Hand-over after the visit to the mountain contractor

They supply huts, pylon sites and avalanche fences, and they want a heavy-lift hexacopter drone. Helicopters cost too much for small loads, and their crews carry the rest uphill on foot.

What they need:
- Carry 20 kg. Loads bolt on from below with four M6 screws on a 200 × 200 mm square. They are up to 350 mm wide and 330 mm tall, and hang clear of the ground while it stands.
- Some loads are winches or sprayers, which need 58 V at up to 5 A and a CAN line.
- Fly 30 minutes with the full load, cruising at up to 12 m/s. There is no mains power on site, and it must be away again ten minutes after landing.
- If the main energy supply quits, a full minute to land with the load still on.
- For transport, fit a circle of 1.5 m on the pickup's bed. One person makes it ready and packs it away without tools.
- Under 50 kg without load and fuel, so that two people can lift it.
- Rain to IP43.
- Survive a level landing at 1.5 m/s, also on dry concrete, with nothing bent. Stand on a 20° slope.
- The pilot must be able to stop every rotor from outside their reach, but no single broken wire may stop them in flight.

Volume is 120 a year. We aim at a works cost of 18,000 euros each, bought units included.

Our works builds aluminium machinery in small batches. It can't lay up carbon fibre, and hours on the milling machines are its bottleneck, so please spend them only where they count.

## Design

**Weight, thrust and power**

I budget 38 kg dry. An aluminium airframe may come out near 43.5 kg (an estimate, to be weighed), so with 20 kg of load and 3 kg of fuel I size the rotors for about 66 kg.

- Hover: 66 × 9.81 / 6 = 108 N a rotor. A 970 mm propeller needs about 4.2 N·m at 2,540 rpm for that, or 1.12 kW at the shaft. Six take 6.7 kW, about 7.5 kW from the supply.
- Full thrust: about 195 N a rotor at 3,400 rpm and 7.6 N·m, which is 1.8 times the weight.
- Landing at 1.5 m/s: ½ × 66 × 1.5² = 74 J.

**Choices that set the layout**

| Question | Taken | Weighed | Why it loses |
|---|---|---|---|
| Energy | Petrol generator with buffer battery: 9.0 + 0.5 (rectifier) + 1.9 + 1.1 (tank, pump, firewall) + 3.1 (fuel) = 15.6 kg | Batteries only | 7.5 kW × 0.5 h = 3.75 kWh: 19 kg at 0.2 kWh/kg before any reserve, and nowhere to charge |
| Propeller | 970 mm | 800 mm | Power rises roughly as 1/diameter, to 9.1 kW of the generator's 9.5 |
| Place of the fold | 520 mm out | 200 mm out, at the body | The 875 mm outer arm, swung 120°, puts its motor axis 827 mm from the centre: over 1.5 m across |
| Arm tube | 40 × 1.5 | 30 × 1.5 | Tip rises 47 mm at full thrust instead of 19 |
| Skid shoes | Polyethylene | Rubber | It grips, and the legs can't spread |

**Six arms wrapped round the body**

Rotor axes lie 1,075 mm out, which leaves 105 mm between discs. Each arm folds at about half its length and swings 120° toward the next fold. The motor axis then lies 595 mm from the centre, and the lens at the arm's end reaches about 641 mm. The hinge pin leans 10°, which lifts a folded pod by 536 × sin 10° = 93 mm, over the next arm's latch.

**A hinge that lift tries to open**

That lean has a price. Lift turns the arm about the leaning pin with 195 × 0.555 × sin 10° = 18.8 N·m, and motor torque can add 7.6. The latch pulls 37 mm from the pin, so it holds about 710 N. It is a sprung lever with a wedge-shaped hook that locks itself and takes up wear. A sprung bolt drops into the hinge's eye as a second lock, and also holds the arm folded. Both work by hand.

Lift bends the hinge with 195 × 0.555 = 108 N·m. I size for 125, which puts 4.3 kN on each of two bushes 29 mm apart, on a hardened 10 mm pin.

The inner tube is stressed most at an aerial's hole, 250 mm out: 195 × 0.825 = 161 N·m, or 111 MPa on the net section and about three times that at the hole's edge. That calls for 7075. The outer tube sees 57 MPa where it leaves the fold, so 6061 does.

**Rotor, motor and pod**

A 100 rpm/V outrunner drives each hub directly. It is rated at 4.4 N·m and peaks at 7.6, so hover uses 95 % of its rating. Two 6001 bearings guide a 12 mm shaft, and the lower one carries the 195 N of thrust. The pod clamps the tube under the motor, and its aluminium deck runs inboard as the speed controller's heat sink.

Each blade turns on an 8 mm shoulder screw and folds back along the arm. A thick section gives it stiffness in torsion.

**Legs that must slide to spring**

The struts lean 20°. They spring only while the skids slide outward, which needs friction below tan 20° = 0.36; polyethylene on concrete has about 0.25. Sliding freely, a 1.5 m/s landing is about 15 g, or 2.4 kN a leg. At the cross tube's fitting that is 2.4 kN × 0.1416 m = 340 N·m, and 442 MPa in a 25 × 2 tube, plus 16 from the push along it. 7075 yields near 500; a 1.5 wall would see 554 from bending alone. That leaves under a tenth on an estimated 15 g, so it isn't shown that the struts stay straight: the peak load and the tube's guaranteed yield must be settled, or the wall thickened.

**Engine, fuel and load on one cradle**

A 6 mm cradle hangs from the two cross tubes. It carries the engine on rubber mounts, the tank behind a firewall, and four M6 load nuts. The nuts' ends stand below all screw heads, 380 mm above the ground. A heat shield hangs under the muffler, from the cradle's two front screws.

**Pieces and processes**

| Pieces | Material | Process | What it asks of the shape |
|---|---|---|---|
| Centre plates, avionics deck | 6061, 3 mm | Laser, jig drilling | Flat, no pockets |
| Cradle | 7075, 6 mm | Laser, drilled, edges chamfered | Flat |
| Inner tubes, struts | 7075 | Drawn tube, sawn and drilled | Square ends, plain holes |
| Outer tubes, skids, braces, cross tubes | 6061 | The same | The same |
| Root clamps, fold halves, pods | 6061 | Sawn from extrusions, milled | One constant section |
| Leg sockets, tees | 6061 | Milled | Slits a saw can reach |
| Latch levers, hubs | 7075 | Milled from flat bar | Outline cut from one side |
| Stator carriers, bells | 6061 | Turned, vents milled | Bearing bore and stator seat in one chucking |
| Fold pins, rotor shafts | Stainless 420 | Turned, hardened, ground | Grinding stock on the seats |
| Blades | PPS-GF40 | Injection moulded round a steel bush | Section at most 6.2 mm, flat lands at the edges |
| Controller covers | PA6-GF30 | Injection moulded | Draft, even walls |
| Canopy | ASA | Vacuum formed | Draft, rounded ribs |
| Firewall, heat shield, tank strap, battery tray | 5052 | Laser and brake | Straight bends |
| Tank | HDPE | Rotomoulded | Round corners |

At 1,440 blades a year the moulds pay. Drawn tube and laser-cut plate need no milling, and extrusions need less of it.

Generator, rectifier, battery, motor windings and magnets, bearings, radio and flight controller are bought.

**Wires through a fold, and a stop that can't trip itself**

The bus runs at 58 V: 130 A in hover, 22 A an arm. Two power leads and a signal lead lie coiled in the inner tube for slack, cross the fold in a springy conduit, and are gripped on both sides of it. An 80 A fuse guards each arm.

A RUN line enables the controllers, ignition, fuel pump and load outlet. Two separate loops feed it, and either alone keeps it up. The pilot's radio opens both.

**Building and servicing**

Arms are built complete on the bench, then laid into their lower clamps; upper clamps, top plate and through-bolts close the frame. The loaded cradle and legs follow, then avionics, canopy and propellers. The battery slides out to the left behind a gate. Under the avionics deck a hatch lets the distribution board out. The supply lead of the power module under that deck has 150 mm of slack, so that it can be plugged in before the deck is laid down.

**Check against the brief**

| Target | Verdict |
|---|---|
| 20 kg on 200 × 200, M6 | Met for the bolts. Lifting it for a whole flight isn't shown: hover uses 95 % of motor rating at an estimated mass, so the mass must be settled and motor heat on hot days tested, or a larger motor chosen |
| Load 350 wide, 330 tall | Met for size: about 400 between the struts at the load face, 380 to the ground. The muffler lies 158 mm ahead of the load's centre, so an exhaust that blew down would hit a load 350 mm long, and cruising would carry a forward jet back into the front blower. A tailpipe therefore leads it out to the left, past the front of the leg, and a shield under the muffler, which reaches 198 mm ahead, belongs to the aircraft. The heat at the load, at that leg and at the front blower's intake is to be tested |
| 58 V, 5 A, CAN | Met for the circuit: fused outlet, sealed socket rated 60 V and 7 A. It lies 126 mm left of the load's centre, so a wide load would need a recess for its plug. The buyer is to be asked whether his loads can have one; if not, the socket must move outboard |
| 30 minutes | To be tested; 3.1 kg at an assumed 0.5 kg/kWh gives about 50 near sea level. The engine loses about a tenth of its power per 1,000 m while the rotors need more, so hover takes all of it near 1,500 m. The buyer must name the highest site, and the generator be sized for it |
| 12 m/s | To be tested. Flutter is estimated from 4,400 rpm; 3,400 plus 315 for the advancing blade is 3,715 |
| Away in ten minutes | To be tested; it only needs petrol |
| One minute without the main supply | Met with a charged battery: 5 Ah × 51.8 V / 7.5 kW = 124 s |
| 1.5 m circle, no tools | Met: about 1.28 m, with latches and bolts worked by hand. One person folding it alone is to be tested |
| Under 50 kg | 38 budgeted, 43.5 at the high estimate; to be weighed |
| IP43 | To be tested |
| 1.5 m/s landing | To be tested with the gripping pads fitted. Dry concrete is the hard case: an estimated 33 g at 1.7 m/s without them, with the cradle yielding from 39. The pads add friction, so the peak with them is to be worked out first. The muffler hangs 10 mm above its heat shield; if the mounts give 1.5 mm a g downward too, 7 g closes that gap. Their sink must be worked out, and stops added if the muffler can strike and bend the shield |
| 20° slope | Missed on concrete. It won't tip before 24°, since the shoes reach 305 fore and aft and the centre of gravity lies below the arms at 670; but with a friction of 0.25 the shoes slide from 14°. Sprung rubber pads in the skids must carry all the standing weight, even with most of it on the lower side: rubber holds with about 0.7 on dry concrete and 0.45 on wet, above the 0.36 needed. A 15 g landing pushes them in until the shoes bear: with twice the weight on the pads, (2 × 0.7 + 13 × 0.25) / 15 = 0.31, so the shoes still slide. Grass and gravel are to be tested |
| Remote stop, no single break | Met for the stop circuit, by its two loops, and for the avionics, by two power modules. With only one, a break in its lead would stop the flight controller and so every rotor. Each has a fused lead of its own and feeds both the flight controller and the radio; with hub and receiver these draw 15 W, and either module gives 60, so either alone keeps them up and the pilot can still stop the rotors. The second costs some 70 g and hangs under the deck, whose top is full. A broken power lead in one arm stops that rotor, and a landing after that isn't shown: the opposite rotor must nearly idle for balance, which leaves the other four 162 N and 6.3 N·m each, above their rating. Steering and motor heat in that state must be worked out before it is tested |
| 18,000 euros | Not costed; nor are the milling hours, the works' bottleneck, added up yet. Both are due before release. Tube, extrusions, laser-cut plate and moulded blades serve it |

Two more weak spots stay open. The engine sways about 1.5 mm a g on its mounts, so the fuel hose keeps two free bends, whose slack in a hard landing is still to be worked out. A hard landing on one skid tip will bend that skid: 2.4 kN × 0.177 m is far more than the tube bears. It needs a stronger skid, or tees nearer its tips.

**Still to be drawn**

The model that follows lacks the gripping pads, and that holds up its release. Still to be worked out are their place in the skids, their springs, and how far they stand out below the shoes.

design.py (build123d, millimetres) builds the pieces and their assembly, and ends with product, the parts list, where each made piece names the folder of its shop programs. Its other words: bodies: what moves as one, the first standing still; joins: how the copies of a body hold; joints: a tree, each at 0 in the pose drawn; stops: copies that meet at the end of a range; springs: their two ends; cables: drawn only; order: each copy with the way it comes from, and how far; show: about six seconds of the product at work; carries: the load of its use; yearly: how many are made in a year; spec: the ratings, loads, sizes and flows of such a product; drives: what moves each axis; tools: tool points with their payload; balances: it walks, flies, swims or balances. Part 1 of 4:

FILE: design.py
"""Heavy-lift hexacopter with folding arms and propellers, fed by a petrol generator and a buffer battery."""

import math
from functools import cache

from build123d import *


# ---------------------------------------------------------------- main sizes
ARMS = 6
ROTOR_R = 1075  # centre to rotor axis
FOLD_R = 520  # centre to the faces of the fold
PROP_R = 485
TUBE_D, LEG_D, TUBE_WALL = 40, 25, 1.5
STRUT_WALL = 2
CLAMP_PLAY = 0.2  # the bores of pinch clamps are so much over their drawn and anodised tube
PEG_HOLE = 4.2  # in a tube, for the M4 screw that places it
PLATE_T = 3
CLEAR = {3: 3.4, 4: 4.5, 5: 5.5, 6: 6.6}  # clearance holes
PITCH = {3: 0.5, 4: 0.7, 5: 0.8, 6: 1.0}
LEAD, BLEND = 0.5, 6.5  # lead-in of bores, radius of milled inside corners
STRETCH = 0.025  # share by which rubber is made tight on its tube
SLIT, SAW_D = 1.6, 63  # slit of the pinch clamps, and the saw that leaves its run-out
DOWEL_TIGHT = 0.02  # holes of m6 dowels are reamed so much under size
CLINCH = {4: (5.4, 7.9, 2)}  # self-clinching nuts: hole, body and height

# ---------------------------------------------------------------- centre frame
DECK_GAP = 47  # between the plates
PLATE_FLAT, PLATE_TIP = 183, 194  # the top plate: centre to a side, and to a corner
FLOOR_FLAT, SEAL_BACK, SEAL_LIP, SEAL_FOOT, SEAL_GRIP = 188, 3.7, 1, 4.5, 4  # the bottom plate follows the skirt, which squeezes the seal on its edge by 30 %
HATCH_FLAT, HATCH_CORNER, KEY_HOLE = 112, 20, 8  # in the top plate: the distribution board lifts out, and a key reaches the legs' screws
DECK_FLAT, DECK_SCREW_R = 131, 140  # the avionics deck shuts the hatch
CLAMP_R, CLAMP_L, CLAMP_W, CLAMP_GAP = 162, 60, 63, 1
CLAMP_BOLTS = [(x, y) for x in (-22, 22) for y in (-26, 26)]
CLAMP_WAIST_L, CLAMP_WAIST_W = 30, 45
CLAMP_DOWEL, CLAMP_DOWEL_L = 4, 6
TUBE_START = 125
GROMMET_HOLE = 20
TOP_GROMMETS = [(x, y) for x in (-72, 72) for y in (-62, 62)]
BOTTOM_GROMMETS = [(-102, -59), (102, -59), (-102, 59)]
GROMMET_SKIN, PIERCED = 1, [((-4, 0, 3), (2, 3.5, 3), (2, -3.5, 3)), ((3, 0, 2), (-3, 0, 2)), ((2.5, 0, 4), (-2.5, 0, 3))]  # their skins close on the leads: place and diameter of each
GLAND_R, GLAND_M, GLAND_HOLE, GLAND_THREAD, GLAND_H = 118, 25, 25.4, 9, 30  # M25 x 1.5; it takes the pull of the generator's leads off the board
MAIN_LEAD, GLAND_POLE = 7, 4.2
PDB_D, PDB_T, PDB_STANDOFF, STANDOFF_D = 150, 2, 10, 4.2
PDB_SCREWS = [(x, y) for x in (-56, 56) for y in (-32, 32)]
ARM_PLUG, ARM_POLE, ARM_BUS_AT = (16, 15.6, 8.2), 3.6, (66, 17)  # XT60 at the board's edge, and the signal socket beside it
INLET_R, INLET_POLE, GENERATOR_INLET, BATTERY_INLET = 42, 6.5, 30, 270  # where the two pairs of main leads are soldered in
ARM_PIN_BACK, ARM_PIN_HOLE, INLET_HOLE = 8, 2.7, 5.8
AUX_AT, SPARE_AT, PAYLOAD_AT, HUB_BUS_AT, THROTTLES_AT = (10, 17), (15, -25), (10, 7), (-38, 22), (-24, 15)  # the board's inner sockets
STOP_AT, RELAY_AT, IGNITION_AT = [(-4, -19), (-4, -28)], [(6, -19), (6, -28)], (-16, -10)  # and those of the two stop loops
SOCKET_AT, SOCKET_BODY, SOCKET_SCREW, SOCKET_POLE = (0, -124), (36, 16), 26, 8  # main plug, on the side away from the tank: place, cut-out, screws and poles each side
BUTTON_AT, BUTTON_HOLE = (-36, -166), 7.2  # arming button
STOP_BUTTON_AT, STOP_M, STOP_HOLE, STOP_TABS = (0, -158), 16, 16.2, (-3, 3)
WHIP_AT = (-166, -62)

# ---------------------------------------------------------------- canopy, heights from the arms' plane
CANOPY_FLAT, CANOPY_CORNER, CANOPY_RIM, CANOPY_DRAFT, CANOPY_WALL = 193, 40, -33, 4, 1.8
ROOF_R, ROOF_Z, SHOULDER_R = 640, 64, 7
RIB_STEP, RIB_SLOPE, RIB_BLEND = 4.5, 40, 8
RIBS = [(160, 100, 46), (106, 64, 58), (52, 44, 67)]  # each terrace: half width at the middle and at the ends, and the height of that outline
COLLAR_D, COLLAR_L, COLLAR_R = 46, 24, 197  # rubber collar where an arm leaves the canopy
COLLAR_FLANGE, COLLAR_SQUEEZE = (5, 17), 0.5  # its flange fills the canopy's notch, and stands on the bottom plate and its seal
BRACKET_ANGLES = [30, 150, 210, 330]
BRACKET_T, BRACKET_W, BRACKET_TOE, BRACKET_H, BRACKET_SCREW = 2, 28, 162, 26, 17
BRACKET_FEET = [(170, -7), (170, 7)]

# ---------------------------------------------------------------- fold: x along the arm from its faces, pin along z
FOLD_ROLL, FOLD_RANGE = 10, 120  # the pin leans, so that a folded pod rises over the next latch
SLEEVE_D, SLEEVE_L, SLEEVE_SEAT, SLEEVE_WAY, WAY_EDGE = 48, 62, 14, 32, 1.5
KEEL_W, RIB_W = 16, 24
PIN_D, PIN_Y, PIN_HEAD, PIN_HEAD_H, PIN_PLAY = 10, 37, 14, 2, 0.03
BUSH_D, BUSH_L, BUSH_FLANGE, BUSH_WALL = 12, 9, 18, 1
LUG_R, LUG_L = 11, 26
FORK_H, FORK_GAP, FORK_DEPTH, FORK_WALL, FORK_CORNER, TONGUE_H = 54, 38.2, 11.5, 19, 4.5, 36
LUG_STOCK, LUG_SPOT = 0.5, 24  # the lugs are extruded so much thicker on each side, and spot-faced to their height round the pin
# A sprung bolt drops into the tongue's eye at both ends of the fold: it backs the latch up in flight, and holds a folded arm against 30 N at its pod
BOLT_BORE, BOLT_PLAY, BOLT_TIP, BOLT_L, BOLT_TRAVEL, BOLT_COLLAR, BOLT_STEM = 8, 0.1, 6.5, 21.5, 5, 5, 4
BOLT_SLOT, BOLT_HOLE = (8.3, 9.5), 9  # spread it finds a slot, long along the pin, and folded a wide hole: 0.85 and 0.6 to spare, where the arm sinks 0.1
BOLT_RIB, BOLT_WAY, KNOB_D, KNOB_H = 14, 4.2, 16, 9.5
BOLT_SPRING_WIRE, BOLT_SPRING_L, BOLT_SPRING_FREE, BOLT_SPRING_COILS = 0.6, 16, 26, 8
PINCH_AT, PINCH_SPOT = (54, -28.5), 10  # pinch screw, and its spot face
SLIT_END = (26, -48.5)  # where the saw's centre stops: the slit is as long as the tube's seat
CROSS_SCREW = 38  # its tip stands in a hole of the tube
GRIP_D, GRIP_T, GRIP_SLIT = 38, 4, 0.7  # a slit rubber disc, squeezed by its tube, closes on the leads and takes their pull
GRIPS_AT = (TUBE_START + 2, FOLD_R + 44)  # one on each side of the fold
ARM_LEADS, ARM_COAX = [(5, -4.5, -8), (5, 4.5, -8), (3, 0, 0)], (2, 0, 8)  # minus, plus, signals and an aerial's lead: diameter, and place in the grip
KEEL = [(0, -29), (7, -29, 3), (14, -24, 6.5), (41, -24, 6.5), (48, -34, 5), (62, -34, 4)]
FORK_TOP = [(62, 24), (25, 24, 6.5), (11.5, 37, 4.5), (0, 37, 4)]
TONGUE_TOP = [(62, 24), (47, 24, 6.5), (35, 35.5, 5), (25, 35.5, 5), (13, 24, 6.5), (0, 24)]
CATCH_AT, CATCH_GAP = (-7, 32), 16
LEVER_AT, LEVER_W, LEVER_GAP, LATCH_PIN = (30, 30), 10, 10.4, 5
HOOK_SLOPE = 7  # the hook is a wedge, 4 degrees off its own path: it draws the faces together, locks itself, and sinks further as it wears
HOOK_LOW, HOOK_ROOF = CATCH_AT[1] - 3, CATCH_AT[1] + LATCH_PIN / 2 + 2.8
LEVER_TAIL = 31.5  # opened, the tail stops on the sleeve's end
# Folded, the lever rests on its sleeve, 3.6 degrees past shut; the nose's ramp still meets the catch from there
LEVER = [(-11.3, HOOK_LOW, 1), (-19.5, 39, 1.5), (-17, 42.5, 2), (2, 42.5, 20), (26, 38.5, 20), (58, 38.5, 20), (86, 36.5, 1.2), (86, 33.5, 1.2),
         (65, LEVER_TAIL, 20), (41, LEVER_TAIL, 3), (35, 25, 4), (18, 25, 10), (-3, 26, 1), (-3, HOOK_ROOF, 2.6)]
NOSE_STEP_X, NOSE_STEP = -12, 3  # on the side away from the hinge the nose is thinner, and swings in 1.2 clear of the fork's cheek
LEVER_GRIP, LEVER_GRIP_R = [(64, 40.8), (70, 40.4), (76, 40)], 3.5  # thumb grooves
SPRING_X, SPRING_D, SPRING_WIRE, SPRING_SEAT, SPRING_FREE, SPRING_COILS = 46, 7, 0.9, 7.5, 16, 5
SPRING_LOW, SPRING_HIGH = 22.5, 35.5

# ---------------------------------------------------------------- pod: origin where the rotor's axis meets the tube's
POD_W, POD_HALF, POD_TAIL, POD_TOP, POD_BOTTOM, POD_KEEL, SADDLE_Z = 50, 44, -180, 26, -30, 18, 12
WING_W, WING_T, WING_HALF = 70, 6, 28
MOTOR_SCREWS = [(x, y) for x in (-20, 20) for y in (-29.5, 29.5)]
PILOT_D, PILOT_H = 30, 1.5
POD_PINCH, POD_PINCH_SPOT = [(-22, -25), (22, -25)], 8
TUBE_END = 34
POD_STOCK = 0.35  # the bore is extruded so much under on each side, and bored
FEED_X, FEED_D = -152, 25  # the controller's sockets hang in this hole, and the arm's leads draw out through it with their plugs
RELIEF_X, RELIEF, RELIEF_DEPTH = -71.5, (15, 28), 3  # pocket under the controller's terminals and legs
PAD_T, PAD_SEAT, SPACER_OD, COVER_BOSS = 1, 0.8, 9, 6  # the thermal pad is squeezed until washers and bosses land on the deck
COMB_X, COMB_T, COMB_W, COMB_H, COMB_SQUEEZE = -56.5, 4, 27, 7, 0.5  # a slit rubber comb in the cover's nose seals the phase leads
COVER_BODY, COVER_TAIL, COVER_TOP, COVER_WALL, COVER_FOOT, COVER_CORNER, COVER_DRAFT = (-172, -62), -53, 53, 2, 2.5, 7, 2
COVER_NOSE, COVER_NOSE_W, COVER_NOSE_TOP, COVER_NOSE_CORNER = (-80, -54), 34, 43, 5.5  # over the phase leads
COVER_SCREWS = [(x, y) for x in (-176, -58) for y in (-20, 20)]
COVER_BLEND = COVER_WALL / 2  # in the corners between foot, body and nose
COVER_RIBS, COVER_RIB_L, COVER_RIB_W, COVER_RIB_H = [-16, -8, 0, 8, 16], 88, 1.6, 2
ESC_X, ESC_L, ESC_W, ESC_T = -117, 104, 44, 1.6  # speed controller
ESC_SUPPLY, ESC_SUPPLY_HOLE = [(FEED_X, pole * ARM_POLE) for pole in (-1, 1)], 4.5  # pins of its XT60: minus, then plus
ESC_BUS, ESC_LAMP, POD_PLUG = (FEED_X - 8.1, 0), (FEED_X + 8.1, 0), (15.5, 8)  # its signal and lamp sockets; lengths of the XT60's shell and grip
PHASE_X, PHASE_PITCH, PHASE_D = -69, 9.5, 3.2
ESC_PHASES = [(PHASE_X, i * PHASE_PITCH) for i in (-1, 0, 1)]
TERMINAL_D, TERMINAL_H, TERMINAL_HOLE = 6, 1.5, 4.5
LUG_W, LUG_T, LUG_BARREL = 7.2, 1, (5.6, 5.2, 12)  # ring lug 5.5-S3, and its barrel: diameter, start and end
BARRIER_T, BARRIER_H, BARRIER_L, BARRIER_EAR, BARRIER_DRAFT = 1.3, 5.5, 9, 7, 1  # its walls part the lugs, and stop them turning as they are tightened
BARRIER_WALLS = [(PHASE_PITCH / 2, -4.2, 11.5), (PHASE_PITCH + 4, 3, 9.5)]  # on each side: place, start and end, from the middle terminal
ESC_SCREWS = [(x, y) for x in (-164, -70) for y in (-17.5, 17.5)]
BARRIER_SCREWS = ESC_SCREWS[2:]
CAN_D, CAN_L, CAN_LEGS, CAN_REACH, CAN_LIFT, CAN_HOLE = 16, 32, 7.5, 5.5, 5, 1.1  # bulk capacitors, lying over the transistors
ESC_CANS = [(-81, y) for y in (-8.3, 8.3)]
LAMP_D, LAMP_T, LAMP_RIM = 39.5, 1.6, 2.2  # its rim, which bears on the tube, has no copper
GASKET_ID, GASKET_T, GASKET_SEAT = 31, 3, 2.1  # foam ring between lens and lamp board
LENS_FLANGE, LENS_FLANGE_T, LENS_D, LENS_H, LENS_DOME, LENS_WALL = 48, 2.5, 39.6, 19, 13, 2
LENS_SCREWS, LENS_EAR = [(-19, 19), (19, 19)], 10

# ---------------------------------------------------------------- motor 9226, 100 rpm/V, heights from the tube's axis
BASE_D, BASE_TOP, LEDGE_D, SEAT_D, TOWER_TOP = 94, 32, 54, 50, 66.5
BASE_VENTS, BASE_VENT = 4, (28, 54, 21)  # inner and outer radius, half angle: they are open at the rim, so that the base stands on four spokes
TOWER_HOLES, TOWER_HOLE_D = [(19.7, -4), (19.7, 4)], 6  # two over each duct
DUCT_ENDS, DUCT_W, DUCT_H = (15.6, 34), 16, 3.5  # under the base, from the tower's holes out into each vent
BEARING_ID, BEARING_OD, BEARING_W = 12, 28, 8  # 6001-2RS, in an H7 seat
SHAFT_PLAY = 0.015  # g6: the shaft slides in by hand, and the wave washer can move the inner rings
BEARING_LOW, BEARING_HIGH, LIP_D = 30, 55, 24
STATOR_D, STATOR_Z, STACK, YOKE_D, SLOTS, TOOTH, END_TURN = 92, 37, 26, 61, 36, 2.5, 3.5
MAGNET_ID, MAGNET_OD, MAGNET_T, MAGNET_W, MAGNET_Z, MAGNET_H, POLES = 93, 99, 1.4, 5.8, 36, 28, 42
GLUE = 0.06  # on the diameter
BELL_D, BELL_LOW, BELL_ROOF, BELL_TOP, BELL_FLAT, BELL_ROOM, BOSS_D, BOSS_TOP = 102, 33, 69, 74, 88, 95, 40, 77
BELL_VENTS, BELL_VENT = 6, (24, 42, 23)
SHAFT_NECK, SHAFT_HEAD, SHAFT_HEAD_H, SHAFT_END, SHAFT_PRESS = 16, 20, 2, 27.4, 0.05
WAVE_H, SHAFT_ROOT = 0.8, 0.4  # working height of the bearings' spring; blend under the shaft's head
SHAFT_CLIP = dict(groove=11.5, t=1, lug=3.3, back=1.8, hole=1.7, wide=3.4, gap=3.3)  # DIN 471 12 x 1
PIN_CLIP = dict(groove=9.6, t=1, lug=3.3, back=1.8, hole=1.5, wide=3, gap=2.6)  # DIN 471 10 x 1
BORE_CLIP = dict(groove=29.4, t=1.2, lug=4.8, back=2.9, hole=2, gap=5.4)  # DIN 472 28 x 1.2
CLIP_PLAY = 0.1

# ---------------------------------------------------------------- propeller
PIVOT_R, PIVOT_D, PIVOT_L, PIVOT_THREAD, PIVOT_NECK = 34, 8, 20, 11, 2.6  # ISO 7379 8 x 20
HUB_W, HUB_T, HUB_BLOCK, HUB_PLATE_T = 32, 13.5, 35, 3
HUB_SCREWS = [(x, y) for x in (-11, 11) for y in (-9.5, 9.5)]
ROOT_R, ROOT_T, ROOT_L, ROOT_DRAFT, WASHER_D, WASHER_T = 16, 12, 24, 2, 22, 1
ROOT_WEB, ROOT_BOSS, GUSSET_W, GUSSET = 4.7, 20, 2.6, [(5, 5), (49, 1)]
GUSSETS, GUSSET_PITCH = 3, 5.5  # side by side, they share the flapping moment of forward flight
DRAG_GAP = 0.6  # a wave washer in it, free 1.1, sets the blade's friction
EYE_D, EYE_BORE, EYE_WAIST, EYE_WAIST_L = 12, 8.1, 11, 6  # a steel bush, moulded in and keyed by its waist
BLADE_LAND = 0.9
# The blade rises along the resultant of its lift and its centrifugal pull, so that the neck is hardly bent. Out to three quarters its full section gives 12 N m/rad in torsion:
# it would flutter from 4,400 to 5,700 rpm. The motor's peak torque is spent at 3,400, to which 15 m/s of flight add 390 on the advancing side.
# There the root bears 3.7 kN, with 75 MPa beside the bush.
# From the pivot: station, leading edge, trailing edge, pitch angle, thickness, the share of that above the chord, rise
BLADE = [(14, 14, -14, 0, 4.3, 0.5, 0), (28, 15, -15, 0, 5.2, 0.5, 0), (42, 17, -19, 0, 5.6, 0.5, 0), (60, 18, -29, 13, 5.9, 0.6, 1), (83, 20, -43, 22, 6.2, 0.75, 2),
         (112, 22, -46, 22, 6.2, 0.75, 3), (172, 21, -41, 18, 6, 0.75, 5.2), (256, 18, -32, 13.5, 5, 0.75, 8.5), (341, 14, -24, 10.5, 3.6, 0.75, 12),
         (416, 9, -17, 9, 2.2, 0.75, 15), (440, 5, -13.5, 8.5, 1.7, 0.75, 15.7), (PROP_R - PIVOT_R, 0, -10, 8, 1.4, 0.75, 16)]
BLADE_AZIMUTHS = [(96, 252), (168, 330), (22, 212), (81, 284), (131, 346), (56, 200)]

# ---------------------------------------------------------------- undercarriage
STRUT_X, STRUT_Y, STRUT_LEAN, STRUT_L = 120, 108, 20, 627
SKID_L, SHOE_D, CAP_L = 660, 36, 25
# The sleeves are of polyethylene: its friction, 0.25 on concrete, is under the 0.36 at which the legs would stop spreading
SHOE_PLAY, SHOE_PEG = 0.4, 15  # each slides on, and a screw pins it
BRACE_AT, CROSS_AT = 190, 426  # up the strut from the skid
TEE_D, TEE_L, TEE_SEAT, TEE_DEPTH, TEE_SCREW, TEE_HEAD, TEE_SINK = 33, 40, 24, 26, 18, 9, 5
SLANT_TEE_ENDS, SLANT_TEE_SEAT, SLANT_TEE_SCREW = (-12, 35), 30, (7, 19.5)
TEE_BOLT = 14  # from the floor of a socket to the screw that pins its tube
FOOT_W, FOOT_L, FOOT_CORNER, FOOT_SCREW, FOOT_SEAT, FOOT_END = 34, 60, 10, 23, 14, 48  # leg socket
FOOT_EAR, FOOT_EAR_W, FOOT_PINCH = 30, 16, (24, 40)
RING_W, RING_WALL, RING_PAD, RING_PAD_W, RING_EAR, RING_EAR_W, RING_SLIT = 14, 3.5, 10, 16, 11, 16, 3  # collars
GNSS_R, RADIO_R, GNSS_ARMS, RADIO_ARMS, COAX_HOLE = 250, 447, (2, 4), (1, 5), 6
LEG_AERIALS = [318, 469]  # up the front right strut
TIE_AT, TIE_W, TIE_T, TIE_APEX = 540, 3.6, 1.2, 15.7  # holds their two leads to it

# ---------------------------------------------------------------- belly
CRADLE_T = 6  # with engine, full tank and payload it bears 13 MPa a g: in 7075 it springs back from 39 g
CRADLE_EDGE = 0.4  # chamfer round its outline and windows, where hands hang the load
CRADLE_SIDE = [(140, 122, 10), (123, 140, 10), (123, 220, 8), (84, 230, 12), (84, 272, 10)]  # from the rear hanger on, under the tank
CRADLE = [(-140, -122, 10), (140, -122, 10), *CRADLE_SIDE, *[(-x, y, r) for x, y, r in CRADLE_SIDE[::-1]], (-140, 56, 10), (-106, 30, 16), (-106, -54, 16), (-140, -84, 10)]
CRADLE_WINDOWS, WINDOW_R = [((-7, -1), 134, 166), ((0, 189), 108, 126), ((109, 10), 38, 84)], 18
HANGER_X = 128
# The heat shield lies under the muffler, on the two front hangers' screws; its front edge is turned up
SHIELD_T, SHIELD_W, SHIELD_ENDS, SHIELD_LIP, SHIELD_EAR = 1.5, 360, (-197, -112), 14, 20
LOAD_NUTS = [(x, y) for x in (-100, 100) for y in (-100, 100)]  # payload face: four M6 on 200 x 200
LOAD_D, LOAD_PRESS, LOAD_FLANGE, LOAD_FLANGE_T, LOAD_DROP = 14, 0.04, 18, 2, 10  # their faces stand lower than all else under the cradle
PORT_AT, PORT_M, PORT_HOLE, PORT_THREAD, PORT_NOSE = (-126, 74), 16, 16.2, 14, (2, 7)  # the payload's socket, and the thread of its cap
MOUNT_X, MOUNT_Y, MOUNT_D, MOUNT_H, MOUNT_STUD = (-90, 76), (-72, 46), 25, 20, 12  # on them the engine sways 1.5 a g
MOUNTS = [(x, y) for x in MOUNT_X for y in MOUNT_Y]
CRANK_Y, CRANK_H = -22, 75
RECTIFIER_AT, RECTIFIER = (120, 10), (42, 96, 52)
TANK_Y, TANK_W, TANK_L, TANK_H, TANK_WALL, TANK_CORNER, TANK_EDGE = 220, 190, 144, 175, 3, 18, 14  # 4.2 litres
NECKS, NECK_HOLE = [(-45, 246), (45, 246)], 38  # for the filler cap and for the pump
NECK_H, NECK_FLANGE, FILLER, FILLER_PITCH = 21, 50, 42, 3  # a bought neck, M42 x 3
TANK_PADS, TANK_PAD, TANK_SEAT = [(-68, TANK_Y), (68, TANK_Y)], (26, 96, 6), 4  # the strap draws the tank down on foam
STRAP_Y, STRAP_T, STRAP_W, STRAP_FOOT, STRAP_SINK, STRAP_PLAY, STRAP_CORNER = 203, 2, 30, 21, 3, 1.2, 6
STRAP_HOLES = [(x, y) for x in (-110, 110) for y in (-8, 8)]
# A firewall parts the tank from the engine: 23 behind the rear cylinder, 96 behind the alternator's drum. It and the strap are stiff enough to be tumbled
WALL_T, WALL_GAP, WALL_H, WALL_WING, WALL_FOOT, WALL_RELIEF = 2, 7, 184, 44, 19, 13
WALL_SCREWS = [(x, y) for x in (-114, 114) for y in (160, 177)]
# The fuel hose is clipped down the firewall's wing and along the cradle, outside and below the rectifier; its last two bends lie free, for the engine's sway
HOSE_D, HOSE_X, HOSE_DOWN, HOSE_OVER, HOSE_UP = 8, 154, 168, 64, -58
WALL_CLIPS, CRADLE_CLIP, CLIP_LOBE = (102, 168), -6, 22  # heights on the wing; place along the cradle, and width of its lobe
HOSE_CLIP_W, HOSE_CLIP_T, HOSE_LINER, HOSE_CLIP_SCREW, HOSE_CLIP_END = 12, 0.8, 1.5, 12.5, 18.5  # rubber-lined P-clip 8 x 12
BATTERY, BATTERY_PAD, BATTERY_SEAT, BUFFER = (170, 100, 45), 3, 2.1, (46, 10)  # foam is squeezed all round it
CUSHION_T, BATTERY_DROP = 10, 8  # it hangs lower than the frame's bolts, and slides out to the left
TRAY_T, TRAY_W, TRAY_FOOT, TRAY_LIP_W, TRAY_LIP_H = 1.5, 120, 20, 60, 18
TRAY_SCREWS = [(x, y) for x in (-45, 45) for y in (-65, 65)]
GATE_FOOT, GATE_SCREWS = 22, [(-101, -18), (-101, 18)]  # the gate shuts the tray's open end

# ---------------------------------------------------------------- avionics on their deck: place, turn, size
CONTROLLER, CONTROLLER_PAD = (76, 54, 20), 4
MODULES = {"Radio": ((95, 0), 90, (76, 50, 21)), "Bus hub": ((-92, 0), 270, (66, 44, 15)),
           "Power module": ((0, 92), 180, (60, 36, 18)), "Satellite receiver": ((0, -92), 0, (56, 40, 16))}
MODULE_EAR, MODULE_EAR_T = 10, 2
SPARE_SUPPLY_AT = (65, -14)  # a second power module hangs under the deck, so that no single break stops the avionics


def sin(degrees):
    return math.sin(math.radians(degrees))


def cos(degrees):
    return math.cos(math.radians(degrees))


def tan(degrees):
    return math.tan(math.radians(degrees))


def grazing(x, y, r):
    """Direction of the normal of the line that runs through (x, y) and touches a circle of radius r, on its anticlockwise side."""
    return math.degrees(math.atan2(y, x) + math.acos(r / math.hypot(x, y)))


# ---------------------------------------------------------------- sizes that follow from those above
LEG_L = TEE_SEAT + STRUT_L + FOOT_SEAT
SHOE_START = STRUT_Y + TEE_L / 2  # each sleeve reaches from its tee to its cap
SHOE_L = SKID_L / 2 - CAP_L - SHOE_START
SKID_X, SKID_Z = STRUT_X + LEG_L * sin(STRUT_LEAN), SHOE_D / 2
BELLY_Z = SKID_Z + LEG_L * cos(STRUT_LEAN)  # underside of the bottom plate
ARM_Z = BELLY_Z + PLATE_T + DECK_GAP / 2
TOP_Z = ARM_Z + DECK_GAP / 2 + PLATE_T  # top of the top plate
DECK_Z = TOP_Z + PLATE_T
CROSS_Z = SKID_Z + CROSS_AT * cos(STRUT_LEAN)
CRADLE_Z = CROSS_Z - LEG_D / 2 - RING_PAD  # top of the cradle plate
CRANK_Z = CRADLE_Z + MOUNT_H + CRANK_H
INNER_L = FOLD_R - SLEEVE_SEAT - TUBE_START
OUTER_START = FOLD_R + SLEEVE_SEAT
OUTER_L = ROTOR_R + TUBE_END - OUTER_START
CROSS_L = math.floor(2 * (SKID_X - CROSS_AT * sin(STRUT_LEAN) - SLANT_TEE_SEAT))
COLLAR_WALL, SHOE_WALL = round((COLLAR_D - TUBE_D * (1 - STRETCH)) / 2, 1), (SHOE_D - LEG_D - SHOE_PLAY) / 2
BRACE_L = 2 * (STRUT_Y - TEE_SEAT)
WALL_X, WALL_Y = TANK_W / 2 + WALL_GAP + WALL_T / 2, TANK_Y - TANK_L / 2 - WALL_GAP - WALL_T / 2  # the middle of its sheet
HOSE_LIFT = HOSE_D / 2 + HOSE_LINER + HOSE_CLIP_T  # of the hose's axis over a clip's seat
ESC_Z = POD_TOP + PAD_SEAT
PHASE_Z = ESC_Z + ESC_T + TERMINAL_H + LUG_T / 2
HUB_GAP = ROOT_T + 2 * WASHER_T + DRAG_GAP
BLADE_Z = BOSS_TOP + HUB_T + WASHER_T + ROOT_T / 2
HUB_TOP = BOSS_TOP + HUB_T + HUB_GAP + HUB_PLATE_T
# The stops: the lever's tail on the sleeve, a blade's neck on the hub's block
LEVER_RANGE = 90 - grazing(SLEEVE_L - LEVER_AT[0], SLEEVE_D / 2 - LEVER_AT[1], LEVER_TAIL - LEVER_AT[1])
BLADE_RANGE = grazing(HUB_BLOCK / 2 - PIVOT_R, HUB_W / 2, ROOT_R) - 90


# ---------------------------------------------------------------- features that many pieces share
LOW, HIGH = (Align.CENTER, Align.CENTER, Align.MIN), (Align.CENTER, Align.CENTER, Align.MAX)


def facing(origin, normal):
    return Plane(origin, z_dir=normal)


def outline(corners):
    """A face through (x, y) corners; a third number rounds that corner."""
    points = [c[:2] for c in corners]
    clockwise = sum(a[0] * b[1] - a[1] * b[0] for a, b in zip(points, points[1:] + points[:1])) < 0
    with BuildSketch(mode=Mode.PRIVATE) as sketch:
        Polygon(*(points[::-1] if clockwise else points), align=None)
        for x, y, *radius in corners:
            if radius:
                fillet(sketch.vertices().sort_by_distance((x, y, 0))[0], radius[0])
    return sketch.sketch


def strip(line, t, r):
    """The section of bent sheet, t thick with inside radius r, about the line through its middle."""
    points, left, right = [Vector(p) for p in line], [], []
    ways = [(b - a).normalized() for a, b in zip(points, points[1:])]
    for p, a, b in zip(points, ways[:1] + ways, ways + ways[-1:]):
        side, turn = Vector(-a.Y - b.Y, a.X + b.X) * (t / 2 / (1 + a.dot(b))), a.cross(b).Z
        radii = [(), ()] if a is b else [(r,), (r + t,)] if turn > 0 else [(r + t,), (r,)]
        left.append(((p + side).X, (p + side).Y, *radii[0]))
        right.append(((p - side).X, (p - side).Y, *radii[1]))
    return outline(right + left[::-1])


def sector(inner, outer, half_angle, corner=3.5):
    with BuildSketch(mode=Mode.PRIVATE) as sketch:
        Circle(outer)
        Circle(inner, mode=Mode.SUBTRACT)
        Polygon((0, 0), (2 * outer, -2 * outer * tan(half_angle)), (2 * outer, 2 * outer * tan(half_angle)), align=None, mode=Mode.INTERSECT)
        fillet(sketch.vertices().filter_by(lambda v: abs(v.Y) > 1), corner)
    return sketch.sketch


def turn(profile, mode=Mode.ADD):
    """Revolves (radius, z) corners about z."""
    revolve(Plane.XZ * outline(profile), Axis.Z, mode=mode)


def bore(place, d, depth, lead=0):
    """A flat-bottomed hole that runs in from a face, with its lead-in; at one place, or at each of a list."""
    with Locations(place):
        Cylinder(d / 2, depth, align=HIGH, mode=Mode.SUBTRACT)
        if lead:
            Cone(d / 2, d / 2 + lead, lead, align=HIGH, mode=Mode.SUBTRACT)


def blind_thread(place, m, depth):
    """A tapped hole, drilled three pitches deeper."""
    bore(place, m, depth)
    bore(place, m - PITCH[m], depth + 3 * PITCH[m])


def holes(places, d, z, depth, lead=0):
    bore([Pos(x, y, z) for x, y in places], d, depth, lead)


def turned_by(angle, points, shift=0):
    """Points moved along x by shift, then turned about z."""
    return [((x + shift) * cos(angle) - y * sin(angle), (x + shift) * sin(angle) + y * cos(angle)) for x, y in points]


# ---------------------------------------------------------------- centre frame
ARM_ANGLES = [360 / ARMS * k for k in range(ARMS)]
STRUTS = [(sx, sy) for sy in (-1, 1) for sx in (-1, 1)]
FRAME_BOLTS = [p for a in ARM_ANGLES for p in turned_by(a, CLAMP_BOLTS, CLAMP_R)]
LEG_SCREWS = [(sx * STRUT_X, sy * STRUT_Y + y) for sx, sy in STRUTS for y in (-FOOT_SCREW, FOOT_SCREW)]
BRACKET_SCREWS = [p for a in BRACKET_ANGLES for p in turned_by(a, BRACKET_FEET)]
DECK_SCREWS = [p for a in ARM_ANGLES for p in turned_by(a + 180 / ARMS, [(DECK_SCREW_R, 0)])]
SOCKET_SCREWS = [(SOCKET_AT[0] + x, SOCKET_AT[1]) for x in (-SOCKET_SCREW, SOCKET_SCREW)]
MODULE_SCREWS = [(x + u, y + v) for (x, y), a, (length, _, _) in MODULES.values() for u, v in turned_by(a, [(s * (length / 2 + MODULE_EAR), 0) for s in (-1, 1)])]
SPARE_SCREWS = [(SPARE_SUPPLY_AT[0] + s * (MODULES["Power module"][2][0] / 2 + MODULE_EAR), SPARE_SUPPLY_AT[1]) for s in (-1, 1)]


def floor_plan(grown=0):
    with BuildSketch(mode=Mode.PRIVATE) as plan:
        RegularPolygon(FLOOR_FLAT + grown, ARMS, major_radius=False)
        fillet(plan.vertices(), CANOPY_CORNER - CANOPY_FLAT + FLOOR_FLAT + grown)
    return plan.sketch


def hatch(flat, corner):
    with BuildSketch(mode=Mode.PRIVATE) as sketch:
        RegularPolygon(flat, ARMS, major_radius=False, rotation=180 / ARMS)
        fillet(sketch.vertices(), corner)
    return sketch.sketch


@cache
def make_top_plate():
    with BuildPart() as plate:
        with BuildSketch() as plan:
            RegularPolygon(PLATE_FLAT, ARMS, major_radius=False)
            RegularPolygon(PLATE_TIP, ARMS, major_radius=False, rotation=180 / ARMS, mode=Mode.INTERSECT)
            fillet(plan.vertices(), 10)
            add(hatch(HATCH_FLAT, HATCH_CORNER), mode=Mode.SUBTRACT)
        extrude(amount=PLATE_T)
        for places, d in [(FRAME_BOLTS, CLEAR[5]), (LEG_SCREWS, KEY_HOLE), (DECK_SCREWS, 3)]:
            holes(places, d, PLATE_T, PLATE_T)
    return plate.part


@cache
def make_avionics_deck():
    with BuildPart() as deck:
        extrude(hatch(DECK_FLAT, 10), PLATE_T)
        for places, d in [(TOP_GROMMETS, GROMMET_HOLE), (DECK_SCREWS, CLEAR[3]), (MODULE_SCREWS + SPARE_SCREWS, 3)]:
            holes(places, d, PLATE_T, PLATE_T)
    return deck.part


@cache
def make_bottom_plate():
    with BuildPart() as plate:
        with BuildSketch():
            add(floor_plan())
            with Locations(SOCKET_AT):
                RectangleRounded(SOCKET_BODY[0] + 1, SOCKET_BODY[1] + 1, 2, mode=Mode.SUBTRACT)
        extrude(amount=PLATE_T)
        for places, d in [(BOTTOM_GROMMETS, GROMMET_HOLE), (turned_by(GENERATOR_INLET, [(GLAND_R, 0)]), GLAND_HOLE), (LEG_SCREWS + [WHIP_AT], CLEAR[6]),
                          ([BUTTON_AT], BUTTON_HOLE), ([STOP_BUTTON_AT], STOP_HOLE), (PDB_SCREWS, STANDOFF_D), (TRAY_SCREWS + GATE_SCREWS, CLINCH[4][0]),
                          (FRAME_BOLTS, CLEAR[5]), (BRACKET_SCREWS + SOCKET_SCREWS, 3)]:
            holes(places, d, PLATE_T, PLATE_T)
    return plate.part


def clamp_section():
    with BuildSketch(mode=Mode.PRIVATE) as section:
        with Locations((0, (DECK_GAP + CLAMP_GAP) / 4)):
            RectangleRounded(CLAMP_W, (DECK_GAP - CLAMP_GAP) / 2, 0.5)
        Circle(TUBE_D / 2, mode=Mode.SUBTRACT)
    return Plane.YZ * section.sketch


def clamp_plan():
    with BuildSketch(mode=Mode.PRIVATE) as plan:
        Rectangle(CLAMP_L, CLAMP_W)
        with Locations(*[(0, s * (CLAMP_WAIST_W + CLAMP_WAIST_L) / 2) for s in (-1, 1)]):
            RectangleRounded(CLAMP_WAIST_L, CLAMP_WAIST_L, BLEND, mode=Mode.SUBTRACT)
    return plan.sketch


@cache
def make_root_clamp():
    """One half; the tube's axis is x, and the half lies above it."""
    top = DECK_GAP / 2
    with BuildPart() as clamp:
        extrude(clamp_section(), CLAMP_L / 2, both=True)
        extrude(clamp_plan(), top, mode=Mode.INTERSECT)
        holes(CLAMP_BOLTS, CLEAR[5], top, top, 0.3)
        bore(Pos(0, 0, top), CLAMP_DOWEL - DOWEL_TIGHT, top, 0.3)
    return clamp.part


def tube(d, length, cross_holes=(), wall=TUBE_WALL):
    """Along x from 0; each cross hole is (x, the side that it opens to, diameter)."""
    with BuildPart() as piece:
        with BuildSketch(Plane.YZ):
            Circle(d / 2)
            Circle(d / 2 - wall, mode=Mode.SUBTRACT)
        extrude(amount=length)
        for x, side, hole in cross_holes:
            bore(facing(Vector(x, 0, 0) + Vector(side) * d, side), hole, d)
    return piece.part


FOLD_SIDE = (0, -cos(FOLD_ROLL), -sin(FOLD_ROLL))
INNER_HOLES = [(CLAMP_R - TUBE_START, (0, 0, -1), CLAMP_DOWEL + 0.2), (FOLD_R - CROSS_SCREW - TUBE_START, FOLD_SIDE, PEG_HOLE)]
GNSS_HOLES = INNER_HOLES + [(GNSS_R - TUBE_START, (0, 0, 1), COAX_HOLE)]
RADIO_HOLES = INNER_HOLES + [(RADIO_R - TUBE_START, (0, 0, 1), COAX_HOLE)]
OUTER_HOLES = [(CROSS_SCREW - SLEEVE_SEAT, FOLD_SIDE, PEG_HOLE), (ROTOR_R - OUTER_START, (0, -1, 0), PEG_HOLE), (ROTOR_R + FEED_X - OUTER_START, (0, 0, 1), FEED_D)]


@cache
def make_inner_tube():
    return tube(TUBE_D, INNER_L, INNER_HOLES)


@cache
def make_gnss_tube():
    return tube(TUBE_D, INNER_L, GNSS_HOLES)


@cache
def make_radio_tube():
    return tube(TUBE_D, INNER_L, RADIO_HOLES)


@cache
def make_outer_tube():
    return tube(TUBE_D, OUTER_L, OUTER_HOLES)


@cache
def make_arm_collar():
    """Along z, with its flange's flat toward -y."""
    r, (start, end) = COLLAR_D / 2, COLLAR_FLANGE
    with BuildPart() as collar:
        Cylinder(r, COLLAR_L, align=LOW)
        with BuildSketch(Plane.XY.offset(start)) as flange:
            Circle(r + COLLAR_SQUEEZE)
            Rectangle(2 * (r + COLLAR_SQUEEZE), r + COLLAR_SQUEEZE, align=(Align.CENTER, Align.MAX))
            fillet(flange.vertices().group_by(Axis.Y)[0].filter_by(lambda v: abs(v.X) > 1), 0.5)
        extrude(amount=end - start)
        bore(Pos(0, 0, COLLAR_L), COLLAR_D - 2 * COLLAR_WALL, COLLAR_L)
    return collar.part


@cache
def make_lead_grip():
    with BuildPart() as grip:
        with BuildSketch():
            Circle(GRIP_D / 2)
            for d, y, z in [*ARM_LEADS, ARM_COAX]:
                with Locations((y, z)):
                    Circle(d / 2, mode=Mode.SUBTRACT)
                    Rectangle(GRIP_D, GRIP_SLIT, math.degrees(math.atan2(z, y)), (Align.MIN, Align.CENTER), Mode.SUBTRACT)
        extrude(amount=GRIP_T)
    return grip.part


ARM_PINS, INLET_POLES = ([(x, pole * y) for pole in (-1, 1)] for x, y in ((-ARM_PIN_BACK, ARM_POLE), (INLET_R, INLET_POLE)))  # minus, then plus


@cache
def make_distribution_board():
    with BuildPart() as board:
        Cylinder(PDB_D / 2, PDB_T, align=LOW)
        holes(PDB_SCREWS, 3.2, PDB_T, PDB_T)
        holes([p for a in ARM_ANGLES for p in turned_by(a, ARM_PINS, PDB_D / 2)], ARM_PIN_HOLE, PDB_T, PDB_T)
        holes([p for a in (GENERATOR_INLET, BATTERY_INLET) for p in turned_by(a, INLET_POLES)], INLET_HOLE, PDB_T, PDB_T)
    return board.part


@cache
def make_controller_pad():
    with BuildPart() as pad:
        with BuildSketch():
            RectangleRounded(*CONTROLLER[:2], 5)
        extrude(amount=CONTROLLER_PAD)
    return pad.part


# ---------------------------------------------------------------- canopy
def dome(radius):
    with BuildPart(mode=Mode.PRIVATE) as cap:
        with Locations((0, 0, ROOF_Z - ROOF_R)):
            Sphere(radius, rotation=(0, 90, 0))
        with Locations((0, 0, 30)):
            Box(2.6 * CANOPY_FLAT, 2.2 * CANOPY_FLAT, 180, mode=Mode.INTERSECT)
    return cap.part


def shared_edges(some, others):
    rim = [edge for face in others for edge in face.edges()]
    return [edge for face in some for edge in face.edges() if any(edge.is_same(other) for other in rim)]


@cache
def canopy_form(inset, rim=CANOPY_RIM):
    """The canopy as a full body, set in by inset: a domed roof with three terraces, on a six-sided skirt."""
    run = 1 / tan(RIB_SLOPE)
    with BuildPart(mode=Mode.PRIVATE) as roof:
        add(dome(ROOF_R - inset))
        for step, (middle, end, height) in enumerate(RIBS, 1):
            sweep_r = (CANOPY_FLAT**2 + (middle - end) ** 2) / (2 * (middle - end))
            foot = sweep_r + height * run - inset / sin(RIB_SLOPE)
            with BuildPart(mode=Mode.PRIVATE) as terrace:
                add(dome(ROOF_R + step * RIB_STEP - inset))
                for side in (1, -1):
                    with Locations(Pos(side * (middle - sweep_r), 0, 0) * Rot(0, 0, 90 + 90 * side)):
                        Cone(foot, foot - 90 * run, 90, align=LOW, mode=Mode.INTERSECT)
            add(terrace.part)
        fillet(shared_edges(roof.faces().filter_by(GeomType.CONE), roof.faces().filter_by(GeomType.SPHERE)), RIB_BLEND)
    with BuildPart(mode=Mode.PRIVATE) as form:
        grown = (CANOPY_RIM - rim) * tan(CANOPY_DRAFT) - inset
        with BuildSketch(Plane.XY.offset(rim)) as plan:
            RegularPolygon(CANOPY_FLAT + grown, ARMS, major_radius=False)
            fillet(plan.vertices(), CANOPY_CORNER + grown)
        extrude(amount=140, taper=CANOPY_DRAFT)
        add(roof.part, mode=Mode.INTERSECT)
        top = [f for f in form.faces() if f.normal_at().Z > 0.3]
        skirt = [f for f in form.faces() if 0 < f.normal_at().Z < 0.3]
        fillet(shared_edges(skirt, top), SHOULDER_R - inset)
    return form.part


def skirt_at(z, inset=0):
    return CANOPY_FLAT - inset - (z - CANOPY_RIM) * tan(CANOPY_DRAFT)


def skirt_screw(angle):
    z = BRACKET_SCREW - DECK_GAP / 2
    return Rot(0, 0, angle) * Pos(skirt_at(z), 0, z) * Rot(0, 90 - CANOPY_DRAFT, 0)


@cache
def make_canopy():
    with BuildPart() as canopy:
        add(canopy_form(0))
        add(canopy_form(CANOPY_WALL), mode=Mode.SUBTRACT)
        with BuildSketch(*[Plane.YZ.rotated((0, 0, angle)).offset(CANOPY_FLAT - 10) for angle in ARM_ANGLES]):  # a notch for each arm
            with Locations((0, CANOPY_RIM)):
                SlotCenterToCenter(-2 * CANOPY_RIM, COLLAR_D, rotation=90)
        extrude(amount=50, mode=Mode.SUBTRACT)
        bore([skirt_screw(angle) * Pos(0, 0, 1) for angle in BRACKET_ANGLES], CLEAR[4], 4)
    return canopy.part

BRACKET_LINE = [(BRACKET_TOE, BRACKET_T / 2), *[(skirt_at(z - DECK_GAP / 2, CANOPY_WALL + BRACKET_T / 2), z) for z in (BRACKET_T / 2, BRACKET_H)]]


@cache
def make_canopy_bracket():
    with BuildPart() as bracket:
        extrude(Plane.XZ * strip(BRACKET_LINE, BRACKET_T, BRACKET_T), BRACKET_W / 2, both=True)
        holes(BRACKET_FEET, CLEAR[3], BRACKET_T, BRACKET_T)
        bore(Pos(0, 0, DECK_GAP / 2) * skirt_screw(0), CLINCH[4][0], 6)
    return bracket.part


# ---------------------------------------------------------------- fold
@cache
def sleeve_section(bolt=False):
    """With the keel and the latch's rib; the fork has a third rib for the lock's bolt."""
    with BuildSketch(mode=Mode.PRIVATE) as section:
        Circle(SLEEVE_D / 2)
        Rectangle(KEEL_W, 40, align=(Align.CENTER, Align.MAX))
        Rectangle(RIB_W, 40, align=(Align.CENTER, Align.MIN))
        if bolt:
            Rectangle(PIN_Y + LUG_R, BOLT_RIB, align=(Align.MIN, Align.CENTER))
            fillet(section.vertices().group_by(Axis.X)[-1], 5)
        fillet(section.vertices().filter_by(lambda v: 1 < abs(v.Y) < SLEEVE_D / 2 and v.X < SLEEVE_D / 2), BLEND)
    return section.sketch


def sleeve_flank(way, top):
    return Plane.XZ * outline([(way * x, *rest) for x, *rest in KEEL + top])


def from_pin(r, angle):
    return r * cos(angle), PIN_Y + r * sin(angle)


# The lugs' flanks, from heel to round. Folded, the tongue's lies flat on the root of the fork.
STOP_ANGLE = 180 - FOLD_RANGE
FORK_FLANK = [(LUG_L, PIN_Y + LUG_R), (0, PIN_Y + LUG_R)]
TONGUE_FLANK = [(LUG_L, PIN_Y + (FORK_DEPTH - LUG_L * cos(STOP_ANGLE)) / sin(STOP_ANGLE)), from_pin(FORK_DEPTH, STOP_ANGLE),
                from_pin(LUG_R, grazing(FORK_DEPTH * cos(STOP_ANGLE), FORK_DEPTH * sin(STOP_ANGLE), LUG_R))]


def lug_plan(way, flank):
    with BuildSketch(mode=Mode.PRIVATE) as lug:
        add(outline([(way * x, *rest) for x, *rest in [(0, 0), (LUG_L, 0), *flank, (0, PIN_Y)]]))
        with Locations((0, PIN_Y)):
            Circle(LUG_R)
        fillet(lug.vertices().sort_by_distance((0, PIN_Y - LUG_R, 0))[0], BLEND)
    return lug.sketch


FLANK_W = RIB_W + 2  # keel and rib are cut to their outline over this width
BOLT_FOLDED = 180 - FOLD_RANGE  # round the tongue's eye
BOLT_END, BOLT_FLOOR = -BOLT_TIP - BOLT_L, -BOLT_TIP - BOLT_L - BOLT_SPRING_L  # the spring lies between them


def eye_faces(height):
    return [facing((0, PIN_Y, side * height / 2), (0, 0, side)) for side in (-1, 1)]


def fold_half(way, top, flank, lug_h):
    """The sleeve that fork (way -1) and tongue (way 1) share: a pinch clamp with the latch's rib above and the hinge's lug at its side."""
    with BuildPart(mode=Mode.PRIVATE) as waste:
        Box(3 * SLEEVE_L, FLANK_W, 2 * SLEEVE_D)
        extrude(sleeve_flank(way, top), FLANK_W, both=True, mode=Mode.SUBTRACT)
    with BuildPart(mode=Mode.PRIVATE) as half:
        extrude(Plane.YZ * sleeve_section(way < 0), way * SLEEVE_L)
        extrude(lug_plan(way, flank), lug_h / 2 + LUG_STOCK, both=True)
        add(waste.part, mode=Mode.SUBTRACT)
        bore(eye_faces(lug_h + 2 * LUG_STOCK), LUG_SPOT, LUG_STOCK)
        mouth = facing((way * SLEEVE_L, 0, 0), (way, 0, 0))
        bore(mouth, TUBE_D + CLAMP_PLAY, SLEEVE_L - SLEEVE_SEAT, LEAD)
        bore(facing((0, 0, 0), (-way, 0, 0)), SLEEVE_WAY, SLEEVE_SEAT, WAY_EDGE)
        with BuildSketch(Plane.XZ):
            with Locations((way * (SLIT_END[0] + SLEEVE_L), SLIT_END[1])):
                SlotCenterToCenter(2 * SLEEVE_L, SAW_D)
        extrude(amount=SLIT / 2, both=True, mode=Mode.SUBTRACT)
        ear = facing((way * PINCH_AT[0], -KEEL_W / 2, PINCH_AT[1]), (0, -1, 0))
        bore(ear.offset(10), PINCH_SPOT, 10)
        bore(ear, CLEAR[5], KEEL_W / 2)
        bore(ear, 5, 2 * KEEL_W)
        bore(facing((way * CROSS_SCREW, -SLEEVE_D / 2, 0), (0, -1, 0)), 4, SLEEVE_D / 2)
    return half.part


def latch_cheeks(pin_at, gap):
    with Locations((0, 0, SLEEVE_D / 2)):
        Box(4 * SLEEVE_L, gap, 20, align=LOW, mode=Mode.SUBTRACT)
    bore(facing((pin_at[0], -RIB_W, pin_at[1]), (0, -1, 0)), LATCH_PIN - DOWEL_TIGHT, 2 * RIB_W)


@cache
def make_fold_fork():
    with BuildPart() as fork:
        add(fold_half(-1, FORK_TOP, FORK_FLANK, FORK_H))
        latch_cheeks(CATCH_AT, CATCH_GAP)
        with BuildSketch(Plane.YZ.offset(-FORK_DEPTH)):
            with Locations((FORK_WALL, 0)):
                RectangleRounded(40, FORK_GAP, FORK_CORNER, align=(Align.MIN, Align.CENTER))
        extrude(amount=FORK_DEPTH + LUG_R, mode=Mode.SUBTRACT)
        bore(eye_faces(FORK_H), PIN_D, FORK_H / 2, LEAD)
        root = facing((-FORK_DEPTH, PIN_Y, 0), (1, 0, 0))
        bore(root, BOLT_BORE, -BOLT_FLOOR - FORK_DEPTH, LEAD)
        bore(root, BOLT_WAY, SLEEVE_L)
    return fork.part


def bolt_slot():
    with BuildSketch(mode=Mode.PRIVATE) as slot:
        with Locations((PIN_Y, 0)):
            SlotOverall(*BOLT_SLOT[::-1], rotation=90)
    return Plane.YZ * slot.sketch


@cache
def make_fold_tongue():
    with BuildPart() as tongue:
        add(fold_half(1, TONGUE_TOP, TONGUE_FLANK, TONGUE_H))
        latch_cheeks(LEVER_AT, LEVER_GAP)
        bore(eye_faces(TONGUE_H), BUSH_D, TONGUE_H, LEAD)
        extrude(bolt_slot(), -FORK_DEPTH, mode=Mode.SUBTRACT)
        bore(facing((*from_pin(FORK_DEPTH, BOLT_FOLDED), 0), (cos(BOLT_FOLDED), sin(BOLT_FOLDED), 0)), BOLT_HOLE, FORK_DEPTH)
        bore(Pos(SPRING_X, 0, SLEEVE_D / 2), SPRING_SEAT, SLEEVE_D / 2 - SPRING_LOW)
    return tongue.part


def clip_groove(d, clip, top):
    """Corners of a circlip's groove in a shaft, from below."""
    low = top - clip["t"] - CLIP_PLAY
    return [(d / 2, low), (clip["groove"] / 2, low), (clip["groove"] / 2, top), (d / 2, top)]


PIN_R, PIN_END = (PIN_D - PIN_PLAY) / 2, -FORK_H - 3


def pin_profile(stock=0):
    """With stock on the shank for grinding."""
    shank = PIN_R + stock
    return [(0, PIN_END), (PIN_R - LEAD, PIN_END), (shank, PIN_END + LEAD + stock), *clip_groove(2 * shank, PIN_CLIP, -FORK_H - CLIP_PLAY), (shank, 0),
            (PIN_HEAD / 2, 0), (PIN_HEAD / 2, PIN_HEAD_H - LEAD), (PIN_HEAD / 2 - LEAD, PIN_HEAD_H), (0, PIN_HEAD_H)]


@cache
def make_fold_pin():
    with BuildPart() as pin:
        turn(pin_profile())
    return pin.part


BOLT_R, BOLT_TAIL, BOLT_THREAD = (BOLT_BORE - BOLT_PLAY) / 2, -SLEEVE_L - KNOB_H, KNOB_H + 1
BOLT_STOP = BOLT_FLOOR + BOLT_TRAVEL  # drawn back, its collar meets the floor of the bore
BOLT_PROFILE = [(0, BOLT_TAIL), (BOLT_STEM / 2 - 0.4, BOLT_TAIL), (BOLT_STEM / 2, BOLT_TAIL + 0.4), (BOLT_STEM / 2, BOLT_STOP), (BOLT_COLLAR / 2, BOLT_STOP), (BOLT_COLLAR / 2, BOLT_END),
                (BOLT_R, BOLT_END), (BOLT_R, -BOLT_TIP - LEAD), (BOLT_R - LEAD, -BOLT_TIP), (0, -BOLT_TIP)]


@cache
def make_lock_bolt():
    """Along z, measured from the hinge's axis."""
    with BuildPart() as bolt:
        turn(BOLT_PROFILE)
    return bolt.part


@cache
def make_lock_spring():
    with BuildPart() as spring:
        Cylinder(SPRING_D / 2, BOLT_SPRING_L, align=LOW)
        Cylinder(SPRING_D / 2 - BOLT_SPRING_WIRE, BOLT_SPRING_L, align=LOW, mode=Mode.SUBTRACT)
    return spring.part


LEVER_BORE = LATCH_PIN + 0.03


def hook_face(z):
    """The wedge, which touches the catch."""
    return CATCH_AT[0] - LATCH_PIN / 2 / cos(HOOK_SLOPE) + (z - CATCH_AT[1]) * tan(HOOK_SLOPE), z


def lever_flank():
    with BuildSketch(mode=Mode.PRIVATE) as flank:
        add(outline([*LEVER, (*hook_face(HOOK_ROOF), 2.6), hook_face(HOOK_LOW)]))
        with Locations(*LEVER_GRIP):
            Circle(LEVER_GRIP_R, mode=Mode.SUBTRACT)
        with Locations(LEVER_AT):
            Circle(LEVER_BORE / 2, mode=Mode.SUBTRACT)
    return Plane.XZ * flank.sketch


@cache
def make_latch_lever():
    """A rocker: its nose ramps over the fork's pin and wedges behind it; a thumb on the tail lifts it."""
    with BuildPart() as lever:
        extrude(lever_flank(), LEVER_W / 2, both=True)
        with Locations((NOSE_STEP_X, NOSE_STEP - LEVER_W / 2, LEVER_AT[1])):
            Box(LEVER_W, LEVER_W, 4 * LEVER_W, align=(Align.MAX, Align.MAX, Align.CENTER), mode=Mode.SUBTRACT)
        bore(facing((SPRING_X, 0, SPRING_LOW), (0, 0, -1)), SPRING_SEAT, SPRING_HIGH - SPRING_LOW)
    return lever.part


@cache
def make_latch_spring():
    with BuildPart() as spring:
        Cylinder(SPRING_D / 2, SPRING_HIGH - SPRING_LOW, align=LOW)
        Cylinder(SPRING_D / 2 - SPRING_WIRE, SPRING_HIGH - SPRING_LOW, align=LOW, mode=Mode.SUBTRACT)
    return spring.part


# ---------------------------------------------------------------- pod
POD_FLANK = [(POD_TAIL, POD_TOP), (POD_TAIL, SADDLE_Z), (-POD_HALF - 6, SADDLE_Z, 9), (-POD_HALF + 6, POD_BOTTOM, 12), (POD_HALF - 6, POD_BOTTOM, 6), (POD_HALF, -POD_W / 2), (POD_HALF, POD_TOP)]
POD_EDGE = [(POD_TAIL, POD_W / 2), (-WING_HALF - 10, POD_W / 2, 6.5), (-WING_HALF, WING_W / 2 + 1), (WING_HALF, WING_W / 2 + 1), (WING_HALF + 10, POD_W / 2, 6.5), (POD_HALF, POD_W / 2)]
POD_PLAN = POD_EDGE + [(x, -y, *r) for x, y, *r in POD_EDGE[::-1]]
LENS_THREAD = 8


@cache
def pod_section(stock=0):
    """The extrusion: a ring with a keel, under a flat deck; with stock in its bore."""
    with BuildSketch(mode=Mode.PRIVATE) as section:
        Circle(POD_W / 2)
        Rectangle(POD_W, POD_TOP, align=(Align.CENTER, Align.MIN))
        Rectangle(POD_KEEL, -POD_BOTTOM, align=(Align.CENTER, Align.MAX))
        with Locations((0, POD_TOP - WING_T / 2)):
            RectangleRounded(WING_W, WING_T, 0.5)
        fillet(section.vertices().filter_by(lambda v: POD_BOTTOM < v.Y < -10), 3)
        fillet(section.vertices().group_by(Axis.Y)[0], 1)
        Circle((TUBE_D + CLAMP_PLAY) / 2 - stock, mode=Mode.SUBTRACT)
    return section.sketch


def relief():
    with BuildSketch(mode=Mode.PRIVATE) as pocket:
        with Locations((RELIEF_X, 0)):
            RectangleRounded(*RELIEF, 4.5)
    return pocket.sketch


@cache
def make_pod_housing():
    """Clamps the tube under the motor; its deck runs on inboard as the speed controller's heat sink."""
    with BuildPart() as pod:
        extrude(Plane.YZ.offset(POD_TAIL) * pod_section(), POD_HALF - POD_TAIL)
        extrude(outline(POD_PLAN), WING_W, both=True, mode=Mode.INTERSECT)
        extrude(Plane.XZ * outline(POD_FLANK), WING_W, both=True, mode=Mode.INTERSECT)
        Box(3 * POD_HALF, SLIT, TUBE_D, align=HIGH, mode=Mode.SUBTRACT)
        extrude(Plane.XY.offset(POD_TOP) * relief(), -RELIEF_DEPTH, mode=Mode.SUBTRACT)
        bore(Pos(0, 0, POD_TOP), PILOT_D, PILOT_H + 0.5, LEAD)
        bore(Pos(FEED_X, 0, POD_TOP), FEED_D, POD_TOP, LEAD)
        holes(MOTOR_SCREWS, CLEAR[4], POD_TOP, WING_T + 1)
        holes(COVER_SCREWS + ESC_SCREWS, 3, POD_TOP, POD_TOP)
        for x, z in POD_PINCH:
            ear = facing((x, -POD_KEEL / 2, z), (0, -1, 0))
            bore(ear.offset(10), POD_PINCH_SPOT, 10)
            bore(ear, CLEAR[4], POD_KEEL / 2)
            bore(ear, 4, 2 * POD_KEEL)
        bore(facing((0, -POD_W / 2, 0), (0, -1, 0)), 4, POD_W / 2)
        for y, z in LENS_SCREWS:
            blind_thread(facing((POD_HALF, y, z), (1, 0, 0)), 3, LENS_THREAD)
    return pod.part


def cover_foot():
    with BuildSketch(mode=Mode.PRIVATE) as foot:
        with Locations(((POD_TAIL + COVER_TAIL) / 2, 0)):
            RectangleRounded(COVER_TAIL - POD_TAIL, POD_W + 1, 3)
    return foot.sketch
